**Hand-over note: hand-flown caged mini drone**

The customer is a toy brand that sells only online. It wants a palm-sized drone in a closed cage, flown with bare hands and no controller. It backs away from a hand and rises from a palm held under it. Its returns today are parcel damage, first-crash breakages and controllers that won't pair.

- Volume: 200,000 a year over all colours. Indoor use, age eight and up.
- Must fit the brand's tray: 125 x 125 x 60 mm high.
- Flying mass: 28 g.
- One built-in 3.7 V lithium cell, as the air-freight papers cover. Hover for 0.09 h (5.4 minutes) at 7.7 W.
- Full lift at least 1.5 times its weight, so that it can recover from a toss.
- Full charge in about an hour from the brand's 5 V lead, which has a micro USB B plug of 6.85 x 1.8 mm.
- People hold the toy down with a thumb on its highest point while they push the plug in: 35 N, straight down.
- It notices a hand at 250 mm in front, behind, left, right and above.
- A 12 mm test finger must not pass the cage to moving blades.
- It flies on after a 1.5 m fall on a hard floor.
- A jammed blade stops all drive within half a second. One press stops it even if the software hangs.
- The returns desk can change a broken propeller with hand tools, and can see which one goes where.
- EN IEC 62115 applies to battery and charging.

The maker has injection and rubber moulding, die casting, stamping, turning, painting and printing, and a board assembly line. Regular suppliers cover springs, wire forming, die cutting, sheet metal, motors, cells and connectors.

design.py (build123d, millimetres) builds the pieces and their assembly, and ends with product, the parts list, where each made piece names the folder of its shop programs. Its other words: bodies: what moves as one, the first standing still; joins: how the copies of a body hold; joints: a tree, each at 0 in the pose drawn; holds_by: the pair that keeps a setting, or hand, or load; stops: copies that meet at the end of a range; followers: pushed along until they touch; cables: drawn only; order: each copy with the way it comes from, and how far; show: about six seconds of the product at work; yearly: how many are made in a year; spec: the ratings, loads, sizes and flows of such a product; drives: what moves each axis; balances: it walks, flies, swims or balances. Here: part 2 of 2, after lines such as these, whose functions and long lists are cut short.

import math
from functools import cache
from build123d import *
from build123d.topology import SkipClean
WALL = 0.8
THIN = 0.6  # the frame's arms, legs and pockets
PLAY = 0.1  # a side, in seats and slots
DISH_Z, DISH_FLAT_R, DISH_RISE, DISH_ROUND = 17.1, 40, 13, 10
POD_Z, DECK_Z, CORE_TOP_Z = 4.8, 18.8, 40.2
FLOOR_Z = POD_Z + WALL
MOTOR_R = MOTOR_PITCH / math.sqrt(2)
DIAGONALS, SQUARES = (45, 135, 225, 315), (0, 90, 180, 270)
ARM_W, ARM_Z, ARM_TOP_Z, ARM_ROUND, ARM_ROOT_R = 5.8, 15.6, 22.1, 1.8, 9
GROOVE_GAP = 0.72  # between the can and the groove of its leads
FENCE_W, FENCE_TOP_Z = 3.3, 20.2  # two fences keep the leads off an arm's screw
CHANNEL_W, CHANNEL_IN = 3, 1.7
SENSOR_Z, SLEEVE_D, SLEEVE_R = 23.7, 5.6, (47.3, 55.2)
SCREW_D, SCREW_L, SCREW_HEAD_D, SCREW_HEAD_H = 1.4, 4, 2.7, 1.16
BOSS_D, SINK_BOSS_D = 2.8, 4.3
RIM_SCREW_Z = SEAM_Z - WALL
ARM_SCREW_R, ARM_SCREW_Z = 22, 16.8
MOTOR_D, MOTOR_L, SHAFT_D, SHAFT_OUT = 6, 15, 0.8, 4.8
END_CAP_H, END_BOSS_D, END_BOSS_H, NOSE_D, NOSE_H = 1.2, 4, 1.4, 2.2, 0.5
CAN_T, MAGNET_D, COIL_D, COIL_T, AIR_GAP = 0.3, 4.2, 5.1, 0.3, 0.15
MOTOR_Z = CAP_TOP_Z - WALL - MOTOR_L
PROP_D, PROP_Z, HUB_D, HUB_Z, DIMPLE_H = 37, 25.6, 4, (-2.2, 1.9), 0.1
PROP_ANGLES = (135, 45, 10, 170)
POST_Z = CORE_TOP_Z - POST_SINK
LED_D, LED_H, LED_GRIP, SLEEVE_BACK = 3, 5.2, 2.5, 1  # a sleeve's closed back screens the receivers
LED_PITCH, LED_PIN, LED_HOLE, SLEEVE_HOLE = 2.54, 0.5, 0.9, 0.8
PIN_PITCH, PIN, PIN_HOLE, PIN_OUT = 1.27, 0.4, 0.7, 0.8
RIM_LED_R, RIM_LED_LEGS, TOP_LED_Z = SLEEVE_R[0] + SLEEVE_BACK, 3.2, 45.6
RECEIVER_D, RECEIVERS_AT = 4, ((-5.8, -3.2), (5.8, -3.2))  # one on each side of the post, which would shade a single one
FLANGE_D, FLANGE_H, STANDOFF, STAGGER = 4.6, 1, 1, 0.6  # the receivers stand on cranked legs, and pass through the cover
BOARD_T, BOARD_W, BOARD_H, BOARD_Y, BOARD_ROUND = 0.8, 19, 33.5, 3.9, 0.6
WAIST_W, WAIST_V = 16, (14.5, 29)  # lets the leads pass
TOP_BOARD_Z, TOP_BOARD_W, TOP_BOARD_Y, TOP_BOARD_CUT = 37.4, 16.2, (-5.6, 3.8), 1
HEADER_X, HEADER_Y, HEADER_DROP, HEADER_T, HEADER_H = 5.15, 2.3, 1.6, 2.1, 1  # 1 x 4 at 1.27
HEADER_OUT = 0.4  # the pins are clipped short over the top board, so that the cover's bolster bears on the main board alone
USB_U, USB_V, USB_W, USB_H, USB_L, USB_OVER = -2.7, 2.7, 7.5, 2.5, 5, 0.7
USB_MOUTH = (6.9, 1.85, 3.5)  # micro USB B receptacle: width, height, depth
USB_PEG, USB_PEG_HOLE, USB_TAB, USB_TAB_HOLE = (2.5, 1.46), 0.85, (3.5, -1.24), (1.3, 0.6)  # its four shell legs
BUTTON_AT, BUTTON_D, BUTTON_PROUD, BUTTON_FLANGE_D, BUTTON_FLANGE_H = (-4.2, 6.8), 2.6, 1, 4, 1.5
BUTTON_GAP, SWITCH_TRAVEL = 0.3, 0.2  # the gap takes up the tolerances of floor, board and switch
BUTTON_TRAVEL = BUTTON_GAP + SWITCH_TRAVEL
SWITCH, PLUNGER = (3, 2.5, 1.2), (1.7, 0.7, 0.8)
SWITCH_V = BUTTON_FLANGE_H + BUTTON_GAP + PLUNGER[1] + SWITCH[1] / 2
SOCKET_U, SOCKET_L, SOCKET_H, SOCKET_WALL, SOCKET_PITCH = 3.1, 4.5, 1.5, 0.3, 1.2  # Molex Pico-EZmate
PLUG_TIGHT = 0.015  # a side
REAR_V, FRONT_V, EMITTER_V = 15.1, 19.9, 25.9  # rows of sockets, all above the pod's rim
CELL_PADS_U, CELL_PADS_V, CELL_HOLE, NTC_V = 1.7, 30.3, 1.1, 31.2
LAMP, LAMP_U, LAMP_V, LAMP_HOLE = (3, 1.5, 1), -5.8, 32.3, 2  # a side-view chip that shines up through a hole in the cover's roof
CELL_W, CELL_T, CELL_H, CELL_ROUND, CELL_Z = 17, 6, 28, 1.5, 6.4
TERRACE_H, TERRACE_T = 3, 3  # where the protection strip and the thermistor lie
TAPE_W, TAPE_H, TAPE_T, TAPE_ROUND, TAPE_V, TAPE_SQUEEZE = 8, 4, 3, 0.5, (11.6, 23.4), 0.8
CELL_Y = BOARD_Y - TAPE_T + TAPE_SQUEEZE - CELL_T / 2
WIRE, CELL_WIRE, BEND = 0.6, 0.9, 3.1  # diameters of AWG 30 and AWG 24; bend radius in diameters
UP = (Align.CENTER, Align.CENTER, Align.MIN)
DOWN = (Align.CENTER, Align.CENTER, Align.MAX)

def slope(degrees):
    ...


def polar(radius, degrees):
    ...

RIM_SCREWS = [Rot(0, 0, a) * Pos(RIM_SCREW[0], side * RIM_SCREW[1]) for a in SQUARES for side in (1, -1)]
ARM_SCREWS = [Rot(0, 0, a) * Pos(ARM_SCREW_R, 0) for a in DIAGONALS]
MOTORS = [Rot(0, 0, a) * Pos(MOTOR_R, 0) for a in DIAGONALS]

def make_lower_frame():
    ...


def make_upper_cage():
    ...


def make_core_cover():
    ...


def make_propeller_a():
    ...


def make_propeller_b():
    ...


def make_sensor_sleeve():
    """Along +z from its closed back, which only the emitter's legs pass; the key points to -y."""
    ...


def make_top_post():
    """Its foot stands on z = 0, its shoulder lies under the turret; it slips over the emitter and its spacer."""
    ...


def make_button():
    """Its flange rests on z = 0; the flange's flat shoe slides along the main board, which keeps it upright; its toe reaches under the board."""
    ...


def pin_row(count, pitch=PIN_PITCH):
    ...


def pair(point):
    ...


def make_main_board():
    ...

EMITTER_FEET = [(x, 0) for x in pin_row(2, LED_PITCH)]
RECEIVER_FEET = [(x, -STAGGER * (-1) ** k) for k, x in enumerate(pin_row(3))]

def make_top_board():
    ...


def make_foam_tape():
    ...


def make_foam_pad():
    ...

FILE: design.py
# Bought parts

def make_motor_stator():
    """Can, core magnet and both sleeve bearings; the motor's end cap begins at z = 0."""
    bore, room = SHAFT_D / 2 + 0.02, END_CAP_H + 1.5
    with BuildPart() as stator:
        with BuildSketch(Plane.XZ):
            Polygon((MOTOR_D / 2 - CAN_T, END_CAP_H), (MOTOR_D / 2, END_CAP_H), (MOTOR_D / 2, MOTOR_L - 0.2), (MOTOR_D / 2 - 0.2, MOTOR_L), (NOSE_D / 2, MOTOR_L),
                    (NOSE_D / 2, MOTOR_L + NOSE_H), (bore, MOTOR_L + NOSE_H), (bore, room), (MAGNET_D / 2, room), (MAGNET_D / 2, MOTOR_L - 2),
                    (MOTOR_D / 2 - CAN_T, MOTOR_L - 2), align=None)
        revolve(axis=Axis.Z)
    return stator.part


def make_motor_rotor():
    """Shaft, commutator disc and the cup-shaped winding."""
    low, disc, top = END_CAP_H + AIR_GAP, END_CAP_H + 1.5 - AIR_GAP, MOTOR_L - 2 - 3 * AIR_GAP
    with BuildPart() as rotor:
        with BuildSketch(Plane.XZ):
            Polygon((0, low), (COIL_D / 2, low), (COIL_D / 2, top), (COIL_D / 2 - COIL_T, top), (COIL_D / 2 - COIL_T, disc), (SHAFT_D / 2, disc),
                    (SHAFT_D / 2, MOTOR_L + SHAFT_OUT - 0.1), (SHAFT_D / 2 - 0.1, MOTOR_L + SHAFT_OUT), (0, MOTOR_L + SHAFT_OUT), align=None)
        revolve(axis=Axis.Z)
    return rotor.part


def make_motor_end_cap():
    """Carries the brushes and the two leads."""
    with BuildPart() as cap:
        Cylinder(MOTOR_D / 2, END_CAP_H, align=UP)
        Cylinder(END_BOSS_D / 2, END_BOSS_H, align=DOWN)
    return cap.part


def domed(d, feet, leg_length, flanged=False):
    """A leaded optical part with its base on z = 0. The legs of a flanged one leave it 1.27 apart, and are cranked out to their feet."""
    roots = [(x, 0) for x in pin_row(len(feet))] if flanged else feet
    with BuildPart() as part:
        Cylinder(d / 2, LED_H - d / 2, align=UP)
        with Locations((0, 0, LED_H - d / 2)):
            Sphere(d / 2, arc_size1=0, align=UP)
        if flanged:
            Cylinder(FLANGE_D / 2, FLANGE_H, align=UP)
        for root, foot in zip(roots, feet):
            for at, z in ((root, 0), (foot, -STANDOFF), (foot, -leg_length)):
                with BuildSketch(Plane.XY.offset(z)):
                    with Locations(at):
                        Rectangle(LED_PIN, LED_PIN)
            loft(ruled=True)
    return part.part


def make_rim_emitter():
    return domed(LED_D, EMITTER_FEET, RIM_LED_LEGS)


def make_top_emitter():
    return domed(LED_D, EMITTER_FEET, TOP_LED_Z - TOP_BOARD_Z + PIN_OUT)


def make_emitter_spacer():
    """Sets the top emitter's height, and plugs the post's bore against its back light; the legs lie in its two grooves."""
    with BuildPart() as spacer:
        with BuildSketch():
            Circle(LED_D / 2)
            with Locations(*EMITTER_FEET):
                Rectangle(LED_PIN + PLAY, LED_PIN + PLAY, mode=Mode.SUBTRACT)
        extrude(amount=TOP_LED_Z - TOP_BOARD_Z - BOARD_T)
    return spacer.part


def make_receiver():
    return domed(RECEIVER_D, RECEIVER_FEET, STANDOFF + BOARD_T + PIN_OUT, flanged=True)


def make_status_lamp():
    with BuildPart() as lamp:
        Box(*LAMP, align=UP)
    return lamp.part


def make_pin_header():
    """Hangs under z = 0; its pins rise through the top board and turn to +y through the main board."""
    reach = BOARD_Y + BOARD_T + PIN_OUT - HEADER_Y
    with BuildPart() as header:
        Box(4 * PIN_PITCH, HEADER_T, HEADER_H, align=DOWN)
        with Locations(*[(x, -PIN / 2, -HEADER_DROP - PIN / 2) for x in pin_row(4)]):
            Box(PIN, PIN, HEADER_DROP + PIN / 2 + BOARD_T + HEADER_OUT, align=(Align.CENTER, Align.MIN, Align.MIN))
            Box(PIN, reach + PIN / 2, PIN, align=(Align.CENTER, Align.MIN, Align.MIN))
    return header.part


def make_charging_socket():
    """Lies on z = 0 with its mouth at y = 0, looking to -y."""
    width, height, depth = USB_MOUTH
    with BuildPart() as socket:
        with BuildSketch(Plane.XZ) as shell:
            Rectangle(USB_W, USB_H, align=(Align.CENTER, Align.MIN))
            chamfer(shell.vertices().group_by(Axis.Y)[0], 0.9)
            fillet(shell.vertices().group_by(Axis.Y)[-1], 0.5)
        extrude(amount=-USB_L)
        with BuildSketch(Plane.XZ) as mouth:
            with Locations((0, USB_H / 2)):
                Rectangle(width, height)
            chamfer(mouth.vertices().group_by(Axis.Y)[0], 0.75)
            with Locations((0, USB_H / 2 + 0.3)):
                Rectangle(5, 0.6, mode=Mode.SUBTRACT)
        extrude(amount=-depth, mode=Mode.SUBTRACT)
        with Locations(*[(x, y + USB_V + USB_OVER, -BOARD_T) for x, y in pair(USB_PEG) + pair(USB_TAB)]):
            Box(0.25, 0.6, BOARD_T + 0.8, align=UP)
    return socket.part


def make_switch_body():
    with BuildPart() as body:
        Box(*SWITCH, align=UP)
        with Locations((0, -SWITCH[1] / 2, SWITCH[2] / 2)):
            Box(PLUNGER[0] + 0.1, 2 * (PLUNGER[1] + SWITCH_TRAVEL), PLUNGER[2] + 0.1, mode=Mode.SUBTRACT)
    return body.part


def make_switch_plunger():
    with BuildPart() as plunger:
        with Locations((0, -SWITCH[1] / 2, SWITCH[2] / 2)):
            Box(PLUNGER[0], 2 * PLUNGER[1], PLUNGER[2])
    return plunger.part


def plug_plan(ways, play=0):
    """A plug's outline: its leads leave along +x, and one ear keys it."""
    width = (ways + 0.6) * SOCKET_PITCH
    with BuildSketch() as plan:
        with Locations((SOCKET_L / 2, 0)):
            Rectangle(SOCKET_L - 0.8 + play, width + 2 * play, align=(Align.MAX, Align.CENTER))
        with Locations((0, width / 2)):
            Rectangle(1 + 2 * play, 0.5 + 2 * play)
    return plan.sketch


def wire_socket(ways):
    with BuildPart() as socket:
        Box(SOCKET_L, (ways + 1.5) * SOCKET_PITCH, SOCKET_H, align=UP)
        with BuildSketch(Plane.XY.offset(SOCKET_WALL)):
            add(plug_plan(ways, -PLUG_TIGHT))
        extrude(amount=SOCKET_H, mode=Mode.SUBTRACT)
    return socket.part


def wire_plug(ways):
    with BuildPart() as plug:
        with BuildSketch(Plane.XY.offset(SOCKET_WALL)):
            add(plug_plan(ways))
        extrude(amount=SOCKET_H - SOCKET_WALL)
    return plug.part


def make_motor_socket():
    return wire_socket(2)


def make_motor_plug():
    return wire_plug(2)


def make_emitter_socket():
    return wire_socket(4)


def make_emitter_plug():
    return wire_plug(4)


def make_cell():
    with BuildPart() as pouch:
        with BuildSketch():
            RectangleRounded(CELL_W, CELL_T, CELL_ROUND)
        extrude(amount=CELL_H)
        with Locations((0, TERRACE_T - CELL_T / 2, CELL_H)):
            Box(CELL_W, CELL_T, TERRACE_H, align=(Align.CENTER, Align.MIN, Align.MAX), mode=Mode.SUBTRACT)
    return pouch.part


def make_screw():
    with BuildPart() as screw:
        with BuildSketch(Plane.XZ):
            Polygon((0, -SCREW_L), (0.15, -SCREW_L), (SCREW_D / 2, 0.8 * SCREW_D - SCREW_L), (SCREW_D / 2, 0), (SCREW_HEAD_D / 2, 0), (SCREW_HEAD_D / 2, 0.67),
                    (0.95, SCREW_HEAD_H), (0, SCREW_HEAD_H), align=None)
        revolve(axis=Axis.Z)
        with BuildSketch(Plane.XY.offset(SCREW_HEAD_H)):
            Rectangle(1.5, 0.4)
            Rectangle(0.4, 1.5)
        extrude(amount=-0.6, mode=Mode.SUBTRACT)
    return screw.part


# Places
MAIN_BOARD = Plane(origin=(0, BOARD_Y, FLOOR_Z), x_dir=(-1, 0, 0), z_dir=(0, 1, 0)).location
BOARD_TOP = MAIN_BOARD * Pos(0, 0, BOARD_T)
MOTOR_SOCKETS = [BOARD_TOP * Pos(side * SOCKET_U, v) * Rot(0, 0, 90 - 90 * side) for side, v in ((-1, REAR_V), (1, REAR_V), (1, FRONT_V), (-1, FRONT_V))]
EMITTER_SOCKETS = [BOARD_TOP * Pos(side * SOCKET_U, EMITTER_V) * Rot(0, 0, 90 - 90 * side) for side in (-1, 1)]
SENSORS = [Rot(0, 0, a) * Plane.YZ.location * Pos(0, SENSOR_Z) for a in SQUARES]
PROPS = [Pos(*polar(MOTOR_R, a), PROP_Z) * Rot(0, 0, turn) for a, turn in zip(DIAGONALS, PROP_ANGLES)]

if __name__ == "__main__":
    stator, rotor, end_cap, screw, tape = make_motor_stator(), make_motor_rotor(), make_motor_end_cap(), make_screw(), make_foam_tape()
    receiver = make_receiver()
    prop_a, prop_b, sleeve, emitter, header = make_propeller_a(), make_propeller_b(), make_sensor_sleeve(), make_rim_emitter(), make_pin_header()
    motor_socket, motor_plug, emitter_socket, emitter_plug = make_motor_socket(), make_motor_plug(), make_emitter_socket(), make_emitter_plug()
    screws = [p * Pos(0, 0, ARM_SCREW_Z) for p in ARM_SCREWS] + [p * Pos(0, 0, RIM_SCREW_Z) for p in RIM_SCREWS]
    assembly = Compound(children=[
        make_lower_frame(),  # Lower frame-1
        make_upper_cage(),  # Upper cage-1
        make_core_cover(),  # Core cover-1
        *[p * Pos(0, 0, MOTOR_Z) * stator for p in MOTORS[0::2]],  # Motor stator A
        *[p * Pos(0, 0, MOTOR_Z) * rotor for p in MOTORS[0::2]],  # Motor rotor A
        *[p * Pos(0, 0, MOTOR_Z) * end_cap for p in MOTORS[0::2]],  # Motor end cap A
        *[p * Pos(0, 0, MOTOR_Z) * stator for p in MOTORS[1::2]],  # Motor stator B
        *[p * Pos(0, 0, MOTOR_Z) * rotor for p in MOTORS[1::2]],  # Motor rotor B
        *[p * Pos(0, 0, MOTOR_Z) * end_cap for p in MOTORS[1::2]],  # Motor end cap B
        *[p * prop_a for p in PROPS[0::2]],  # Propeller A
        *[p * prop_b for p in PROPS[1::2]],  # Propeller B
        *[p * Pos(0, 0, SLEEVE_R[0]) * sleeve for p in SENSORS],  # Sensor sleeve
        *[p * Pos(0, 0, RIM_LED_R) * emitter for p in SENSORS],  # Rim emitter
        MAIN_BOARD * make_main_board(),  # Main board-1
        BOARD_TOP * Pos(USB_U, -USB_OVER) * make_charging_socket(),  # Charging socket-1
        BOARD_TOP * Pos(-BUTTON_AT[0], SWITCH_V) * make_switch_body(),  # Switch body-1
        BOARD_TOP * Pos(-BUTTON_AT[0], SWITCH_V) * make_switch_plunger(),  # Switch plunger-1
        Pos(*BUTTON_AT, FLOOR_Z) * make_button(),  # Button-1
        *[p * motor_socket for p in MOTOR_SOCKETS],  # Motor socket
        *[p * motor_plug for p in MOTOR_SOCKETS],  # Motor plug
        *[p * emitter_socket for p in EMITTER_SOCKETS],  # Emitter socket
        *[p * emitter_plug for p in EMITTER_SOCKETS],  # Emitter plug
        *[MAIN_BOARD * Pos(0, v, -TAPE_T) * tape for v in TAPE_V],  # Foam tape
        Pos(0, CELL_Y + (TAPE_H - CELL_T) / 2 + PLAY, CELL_Z + CELL_H) * make_foam_pad(),  # Foam pad-1
        Pos(0, CELL_Y, CELL_Z) * make_cell(),  # Cell-1
        Pos(0, 0, TOP_BOARD_Z) * make_top_board(),  # Top board-1
        *[Pos(side * HEADER_X, HEADER_Y, TOP_BOARD_Z) * header for side in (-1, 1)],  # Pin header
        Pos(0, 0, TOP_LED_Z) * make_top_emitter(),  # Top emitter-1
        Pos(0, 0, TOP_BOARD_Z + BOARD_T) * make_emitter_spacer(),  # Emitter spacer-1
        *[Pos(*at, TOP_BOARD_Z + BOARD_T + STANDOFF) * Rot(0, 0, -90) * receiver for at in RECEIVERS_AT],  # Receiver
        BOARD_TOP * Pos(LAMP_U, LAMP_V) * make_status_lamp(),  # Status lamp-1
        Pos(0, 0, POST_Z) * make_top_post(),  # Top post-1
        *[p * Rot(180, 0, 0) * screw for p in screws],  # Screw
    ])


def lead(colour, d, corners):
    """A wire on the body along straight runs between corners, which are rounded."""
    points = [Vector(c) for c in corners]
    ways = [(b - a).normalized() for a, b in zip(points, points[1:])]
    stations = [(points[0], ways[0])]
    for corner, before, after in zip(points[1:], ways, ways[1:]):
        cut = BEND * d * slope(before.get_angle(after) / 2)
        stations += [(corner - before * cut, before), (corner + after * cut, after)]
    stations.append((points[-1], ways[-1]))
    return {"d": d, "finish": f"{colour} plastic", "through": [["body", [round(v, 3) for v in p], [round(v, 4) for v in way]] for p, way in stations]}


def about_z(angle, points):
    return [tuple(Vector(p).rotate(Axis.Z, angle)) for p in points]


PLUG_X, PLUG_Y = SOCKET_U + SOCKET_L / 2, BOARD_Y + BOARD_T + (SOCKET_H + SOCKET_WALL) / 2
LANE_Y, LANE_Z = (FENCE_W / 2 + ARM_W / 2 - THIN) / 2 - 0.01, ARM_SCREW_Z + WALL + WIRE / 2 + PLAY
CHANNEL_Y, CHANNEL_Z, ROUND_X = CHANNEL_IN / 4, DISH_Z + WALL + WIRE / 2 + PLAY, WAIST_W / 2 + 1.2


def motor_lead(k, side, colour):
    """From a plug, round the cell if the motor is a front one, along the arm, through its lane beside the screw, and down the leg's groove."""
    east, front = (1 if k in (0, 3) else -1), k > 1
    upper = side * east
    z = FLOOR_Z + (FRONT_V if front else REAR_V) + upper * SOCKET_PITCH / 2
    mouth = DECK_Z + 1 + upper * 0.6
    core = [(PLUG_X, PLUG_Y, z)]
    core += [(ROUND_X, PLUG_Y, z), (ROUND_X, -3.4, mouth + 1.2), (7.9, -6.2, mouth)] if front else [(PLUG_X + 1.1, PLUG_Y, z)]
    down_y, fence = side * WIRE * 0.75, BOSS_D / 2 + PLAY + WALL + WIRE / 2
    down_x = MOTOR_R - math.sqrt((MOTOR_D / 2 + GROOVE_GAP / 2) ** 2 - down_y**2)
    arm = [(13.5, side * 0.7, mouth - 0.6), (ARM_SCREW_R - fence, side * LANE_Y, LANE_Z), (ARM_SCREW_R + fence, side * LANE_Y, LANE_Z), (down_x, down_y, LANE_Z),
           (down_x, down_y, MOTOR_Z - 0.6), (MOTOR_R - END_BOSS_D / 2, down_y, MOTOR_Z - END_BOSS_H)]
    return lead(colour, WIRE, [(east * x, y, h) for x, y, h in core] + about_z(DIAGONALS[k], arm))


def emitter_lead(k, upper, colour):
    """From a plug down the core, along the channel under its keepers, and up to the emitter's leg. upper is 1 for the higher lead of the pair, else -1."""
    east, side = (1 if k < 2 else -1), (upper if k else -upper)
    z = FLOOR_Z + EMITTER_V + (upper / 2 + (1 if k in (0, 3) else -1)) * SOCKET_PITCH
    lane = -upper * CHANNEL_Y
    if k % 2 == 0:
        core = [(ROUND_X, PLUG_Y, z), (10.1, lane, z - 4.6), (10.1, lane, CHANNEL_Z)]
    elif k == 1:
        core = [(PLUG_X + 2.7 + upper * 0.3, PLUG_Y, z), (6.7 - upper * 0.2, 6.9 + upper * 0.5, z - 4.3 - upper * 0.3),
                (lane, 7.9 + upper * 0.6, z - 6.3 - upper * 1.7), (lane, 7.9 + upper * 0.6, CHANNEL_Z)]
    else:
        core = [(ROUND_X, PLUG_Y, z), (ROUND_X, -3.2, z - 7.2), (7.3, -6, z - 8.2), (lane, -7.5, z - 9.5), (lane, -7.5, CHANNEL_Z)]
    leg_y, leg_r = side * LED_PITCH / 2, RIM_LED_R - RIM_LED_LEGS
    run = [(DISH_FLAT_R + 0.2, side * CHANNEL_Y, CHANNEL_Z), (leg_r - 1.6, leg_y, SENSOR_Z), (leg_r, leg_y, SENSOR_Z)]
    return lead(colour, WIRE, [(east * x, y, h) for x, y, h in [(PLUG_X, PLUG_Y, z), *core]] + about_z(SQUARES[k], run))


def cell_lead(colour, d, start_x, out, lift, u, v):
    """From one end of the protection strip along it, which gives slack, and across to a hole of the main board."""
    y, z = CELL_Y - CELL_T / 2 + TERRACE_T + out, CELL_Z + CELL_H - TERRACE_H + lift
    return lead(colour, d, [(start_x, y, z), (-u, y, z), (-u, BOARD_Y, FLOOR_Z + v)])


def copies(name, count):
    return [f"{name}-{k + 1}" for k in range(count)]


def put(names, way, travel):
    return {"put": names, "from": way, "travel": travel}


ABOVE, BELOW, BEHIND, BEFORE = [0, 0, 1], [0, 0, -1], [0, 1, 0], [0, -1, 0]

PROPELLERS, STATORS, ARMATURES, END_CAPS = ([f"{name} {kind}-{k}" for k in (1, 2) for kind in "AB"] for name in ("Propeller", "Motor stator", "Motor rotor", "Motor end cap"))
ROTORS = [f"rotor {k + 1}" for k in range(4)]
SENSE = (1, -1, 1, -1)
PLUGS = copies("Motor plug", 4) + copies("Emitter plug", 2)
SOCKETS = copies("Motor socket", 4) + copies("Emitter socket", 2)
ORANGE = "#c2480c paint"
MOTOR = {kind: f"coreless brushed DC motor 0615, 3.7 V 5 W, 16000 rpm/V, 0.85 ohm, 0.8 mm shaft, {sense} leads"
         for kind, sense in (("A", "anticlockwise, white and black"), ("B", "clockwise, red and blue"))}
EMITTER = "infrared LED 3 mm 940 nm 1.3 V 50 mA, smoked lens, flangeless"
TACT = "side-push tactile switch B3U-3000P, 12 V 50 mA, sprung"
product = {
    "name": "Gesture-controlled caged mini drone",
    "yearly": 200000,
    "pieces": {
        "Lower frame": {"folder": "lower_frame", "material": "PA6", "finish": ORANGE},
        "Upper cage": {"folder": "upper_cage", "material": "PA6", "finish": ORANGE},
        "Core cover": {"folder": "core_cover", "material": "PA6", "finish": ORANGE},
        "Propeller A": {"folder": "propeller_a", "material": "PP", "finish": "#d8d2c8 plastic"},
        "Propeller B": {"folder": "propeller_b", "material": "PP", "finish": "#d8d2c8 plastic"},
        "Sensor sleeve": {"folder": "sensor_sleeve", "material": "ABS", "finish": "black plastic"},
        "Top post": {"folder": "top_post", "material": "ABS", "finish": "black plastic"},
        "Button": {"folder": "button", "material": "ABS", "finish": "black plastic"},
        "Main board": {"folder": "main_board", "material": "FR4", "finish": "green plastic"},
        "Top board": {"folder": "top_board", "material": "FR4", "finish": "green plastic"},
        "Foam tape": {"folder": "foam_tape", "material": "foam", "finish": "dark grey foam"},
        "Foam pad": {"folder": "foam_pad", "material": "foam", "finish": "dark grey foam"},
        **{f"Motor stator {kind}": {"bought": name, "material": "steel", "finish": "nickel", "grams": 1.4} for kind, name in MOTOR.items()},
        **{f"Motor rotor {kind}": {"bought": name, "material": "steel", "finish": "steel", "grams": 0.25} for kind, name in MOTOR.items()},
        **{f"Motor end cap {kind}": {"bought": name, "material": "PA6", "finish": "black plastic", "grams": 0.05} for kind, name in MOTOR.items()},
        "Rim emitter": {"bought": EMITTER, "material": "epoxy", "finish": "#46464a plastic", "grams": 0.08},
        "Top emitter": {"bought": EMITTER + ", long legs", "material": "epoxy", "finish": "#46464a plastic", "grams": 0.1},
        "Emitter spacer": {"bought": "LED spacer 3 x 7.4, black nylon, two grooves at 2.54", "material": "PA6", "finish": "black plastic", "grams": 0.05},
        "Receiver": {"bought": "infrared receiver module 38 kHz 3 V, 4 mm dome, three staggered legs at 1.27", "material": "epoxy", "finish": "black plastic", "grams": 0.15},
        "Status lamp": {"bought": "side-view RGB chip LED 3 x 1.5 x 1 mm, 20 mA, common anode", "material": "epoxy", "finish": "clear", "grams": 0.01},
        "Pin header": {"bought": "pin header 1 x 4, 1.27 mm, right angle", "material": "brass", "finish": "black plastic", "grams": 0.04},
        "Charging socket": {"bought": "micro USB B socket 5 V 1.8 A", "material": "stainless steel", "finish": "stainless steel", "grams": 0.2},
        "Switch body": {"bought": TACT, "material": "PA6", "finish": "steel", "grams": 0.02},
        "Switch plunger": {"bought": TACT, "material": "PA6", "finish": "black plastic", "grams": 0.005},
        "Motor socket": {"bought": "Molex Pico-EZmate socket 78171-0002, 2 ways, 3 A", "material": "PA6", "finish": "white plastic", "grams": 0.025},
        "Motor plug": {"bought": "Molex Pico-EZmate plug 78172-0002, 2 ways, 3 A", "material": "PA6", "finish": "black plastic", "grams": 0.02},
        "Emitter socket": {"bought": "Molex Pico-EZmate socket 78171-0004, 4 ways, 2 A", "material": "PA6", "finish": "white plastic", "grams": 0.04},
        "Emitter plug": {"bought": "Molex Pico-EZmate plug 78172-0004, 4 ways, 2 A", "material": "PA6", "finish": "black plastic", "grams": 0.04},
        "Cell": {"bought": "lithium-polymer pouch cell 601728, 3.7 V 200 mAh, 30C and 60C in bursts, with 12 A protection strip and 10k NTC thermistor",
                 "material": "aluminium", "finish": "aluminium", "grams": 5.3},
        "Screw": {"bought": "TAPPING 1.4x4"},
    },
    "bodies": {
        "body": ["Lower frame-1"],
        **{name: [rotor, prop] for name, rotor, prop in zip(ROTORS, ARMATURES, PROPELLERS)},
        "button": ["Button-1"],
        "plunger": ["Switch plunger-1"],
    },
    "joins": [
        ["Upper cage-1", "Lower frame-1", "snap"],
        *[[stator, "Lower frame-1", "press"] for stator in STATORS],
        *[[prop, rotor, "press"] for prop, rotor in zip(PROPELLERS, ARMATURES)],
        *[[led, sleeve, "press"] for led, sleeve in zip(copies("Rim emitter", 4), copies("Sensor sleeve", 4))],
        *[[part, "Main board-1", "solder"] for part in ["Charging socket-1", "Switch body-1", "Status lamp-1", *SOCKETS, *copies("Pin header", 2)]],
        *[[part, "Top board-1", "solder"] for part in ["Top emitter-1", *copies("Receiver", 2), *copies("Pin header", 2)]],
        *[[plug, socket, "press"] for plug, socket in zip(PLUGS, SOCKETS)],  # held by the contacts' springs and a small detent
        ["Main board-1", "Lower frame-1", "press"],
        *[[tape, part, "glue"] for tape in copies("Foam tape", 2) for part in ("Main board-1", "Cell-1")],
        ["Foam pad-1", "Cell-1", "glue"],
    ],
    "joints": [
        *[{"name": name, "type": "hinge", "on": "body", "moves": name, "at": [*polar(MOTOR_R, a), MOTOR_Z + MOTOR_L], "axis": ABOVE} for name, a in zip(ROTORS, DIAGONALS)],
        {"name": "button", "type": "slide", "on": "body", "moves": "button", "at": [*BUTTON_AT, FLOOR_Z], "axis": ABOVE, "range": [0, BUTTON_TRAVEL], "holds_by": "hand"},
        {"name": "plunger", "type": "slide", "on": "body", "moves": "plunger", "at": [BUTTON_AT[0], BOARD_Y + BOARD_T + SWITCH[2] / 2, FLOOR_Z + SWITCH_V], "axis": ABOVE,
         "range": [0, SWITCH_TRAVEL]},
    ],
    "followers": [{"joint": "plunger", "between": ["Switch plunger-1", "Button-1"], "toward": -1}],  # the switch's own spring
    "stops": [
        {"joint": "button", "at": 0, "between": ["Button-1", "Lower frame-1"]},
        {"joint": "button", "at": BUTTON_TRAVEL, "between": ["Button-1", "Switch plunger-1"]},
        {"joint": "plunger", "at": SWITCH_TRAVEL, "between": ["Switch plunger-1", "Switch body-1"]},
    ],
    # Direct drive, 0.6 mN m/A. At 33 g with leads and paint, and 12% of the thrust lost on the cage, hover takes 0.41 mN m at 29,700 rpm and 0.73 A.
    # Full throttle is 0.75 mN m at 40,000 rpm and 1.3 A, 17 g a rotor, and lifts 1.8 times the weight. The peak is the current limit of 2.05 A.
    "drives": [{"joint": name, "by": [stator, rotor], "rated": 0.00075, "peak": 0.0012, "speed": 240000, "brake": False}
               for name, stator, rotor in zip(ROTORS, STATORS, ARMATURES)],
    "balances": True,
    # Rails: VBAT from the cell (6 A, 12 A in bursts), 3.7 V, 2.1 A in hover, 5.2 A at full throttle, 8.2 A with all four motors at their limit;
    #        through its protection strip and two soldered leads (BT1), as the cell is built in for good.
    #        +3V0 from the regulator U4, 3.0 V, 60 mA. VBUS from the charging socket J2, 5 V, 0.27 A, to the charger U5, which by itself
    #        refuses more than 6.6 V, and a cell under 0 or over 45 C (the thermistor in the cell, by its third lead to J11).
    # Motors 1 to 4: low-side MOSFETs Q1 to Q4 (5 A) with freewheel diodes and shunts R18 to R21, sockets J3 to J6 (3 A), one wire pair along each arm.
    #        The processor U1 reads each shunt, holds the motor to 2.05 A, and stops all four if one stays at that limit for 0.2 s (a jam). No brakes or encoders.
    # Rim emitters: 50 mA pulses from VBAT through the MOSFETs Q5 to Q8, sockets J7 (right, rear) and J8 (left, front), one wire pair along each channel.
    # Top emitter and both receivers: on the top board, through the pin headers J9 and J10; the processor reads each receiver by its own pin,
    #        and cuts their supply when off. The status lamp is on the main board.
    # Gyro U2 and barometer U3: I2C on the main board. A palm below is felt by the barometer, as a rise of pressure through the floor's open vents.
    # Stop: each press of the button SW1 resets the processor through C7, hung or not, as does its watchdog; its pins let go and pull-downs shut all four gates.
    #        It wakes with the motors off, and powers down if the button is held for 3 s. Turning the drone over also stops the motors.
    "cables": [
        *[motor_lead(k, side, colour) for k in range(4) for side, colour in zip((1, -1), ("white", "black") if k % 2 == 0 else ("red", "blue"))],
        *[emitter_lead(k, upper, colour) for k in range(4) for upper, colour in zip((1, -1), ("red", "black") if k < 2 else ("black", "red"))],
        cell_lead("red", CELL_WIRE, -7, CELL_WIRE / 2, 0.5, -CELL_PADS_U, CELL_PADS_V),
        cell_lead("black", CELL_WIRE, 7, CELL_WIRE / 2, 1.7, CELL_PADS_U, CELL_PADS_V),
        cell_lead("yellow", WIRE, 7, 1.4, 2.5, 0, NTC_V),
    ],
    "order": [
        {"put": ["Lower frame-1"]},
        *[put(list(motor), ABOVE, 25) for motor in zip(STATORS, ARMATURES, END_CAPS)],  # A where the gusset has one pip, B where it has two
        put(["Button-1"], ABOVE, 25),
        {"group": "optics", "steps": [
            {"put": ["Top board-1"]},
            put(copies("Pin header", 2), BELOW, 5),
            put(["Emitter spacer-1"], ABOVE, 5),
            put(["Top emitter-1", *copies("Receiver", 2)], ABOVE, 12),
        ]},
        {"group": "cell", "steps": [{"put": ["Cell-1"]}, put(["Foam pad-1"], ABOVE, 5)]},
        {"group": "electronics", "steps": [
            {"put": ["Main board-1"]},
            put(["Charging socket-1", "Status lamp-1", *SOCKETS], BEHIND, 5),
            put(["Switch body-1", "Switch plunger-1"], BEHIND, 5),
            put(["@optics"], BEFORE, 8),
            put(copies("Foam tape", 2), BEFORE, 12),
            put(["@cell"], BEFORE, 15),  # its leads are threaded through the board while it still stands 8 mm off the tapes
        ]},
        put(["@electronics"], ABOVE, 25),
        *[step for k, a in enumerate(SQUARES) for step in (
            {"group": f"sensor {k + 1}", "steps": [{"put": [f"Sensor sleeve-{k + 1}"]}, put([f"Rim emitter-{k + 1}"], [round(v) for v in (*polar(1, a), 0)], 12)]},
            put([f"@sensor {k + 1}"], ABOVE, 12))],
        put(PLUGS, BEHIND, 10),  # then the cell's leads are soldered, from the board's open side
        put(["Core cover-1"], ABOVE, 40),
        put(copies("Screw", 12)[:4], BELOW, 20),
        put(["Top post-1"], ABOVE, 15),
        put(PROPELLERS, ABOVE, 8),  # pip to pip
        put(["Upper cage-1"], ABOVE, 35),
        put(copies("Screw", 12)[4:], BELOW, 15),
    ],
    "show": [
        {"move": {"button": BUTTON_TRAVEL}, "seconds": 0.4},
        {"move": {"button": 0}, "light": True, "seconds": 0.4},
        {"move": {name: 540 * way for name, way in zip(ROTORS, SENSE)}, "seconds": 1.5},
        {"move": {name: 3600 * way for name, way in zip(ROTORS, SENSE)}, "seconds": 3.7, "steady": True},
    ],
    "spec": {"size": [110, 110, 53], "grams": 28, "volts": 3.7, "watts": 7.7, "run_hours": 0.09,
             "loads": [{"on": "Top post-1", "newtons": 35, "way": BELOW}]},  # a thumb that holds it against the charging plug
}
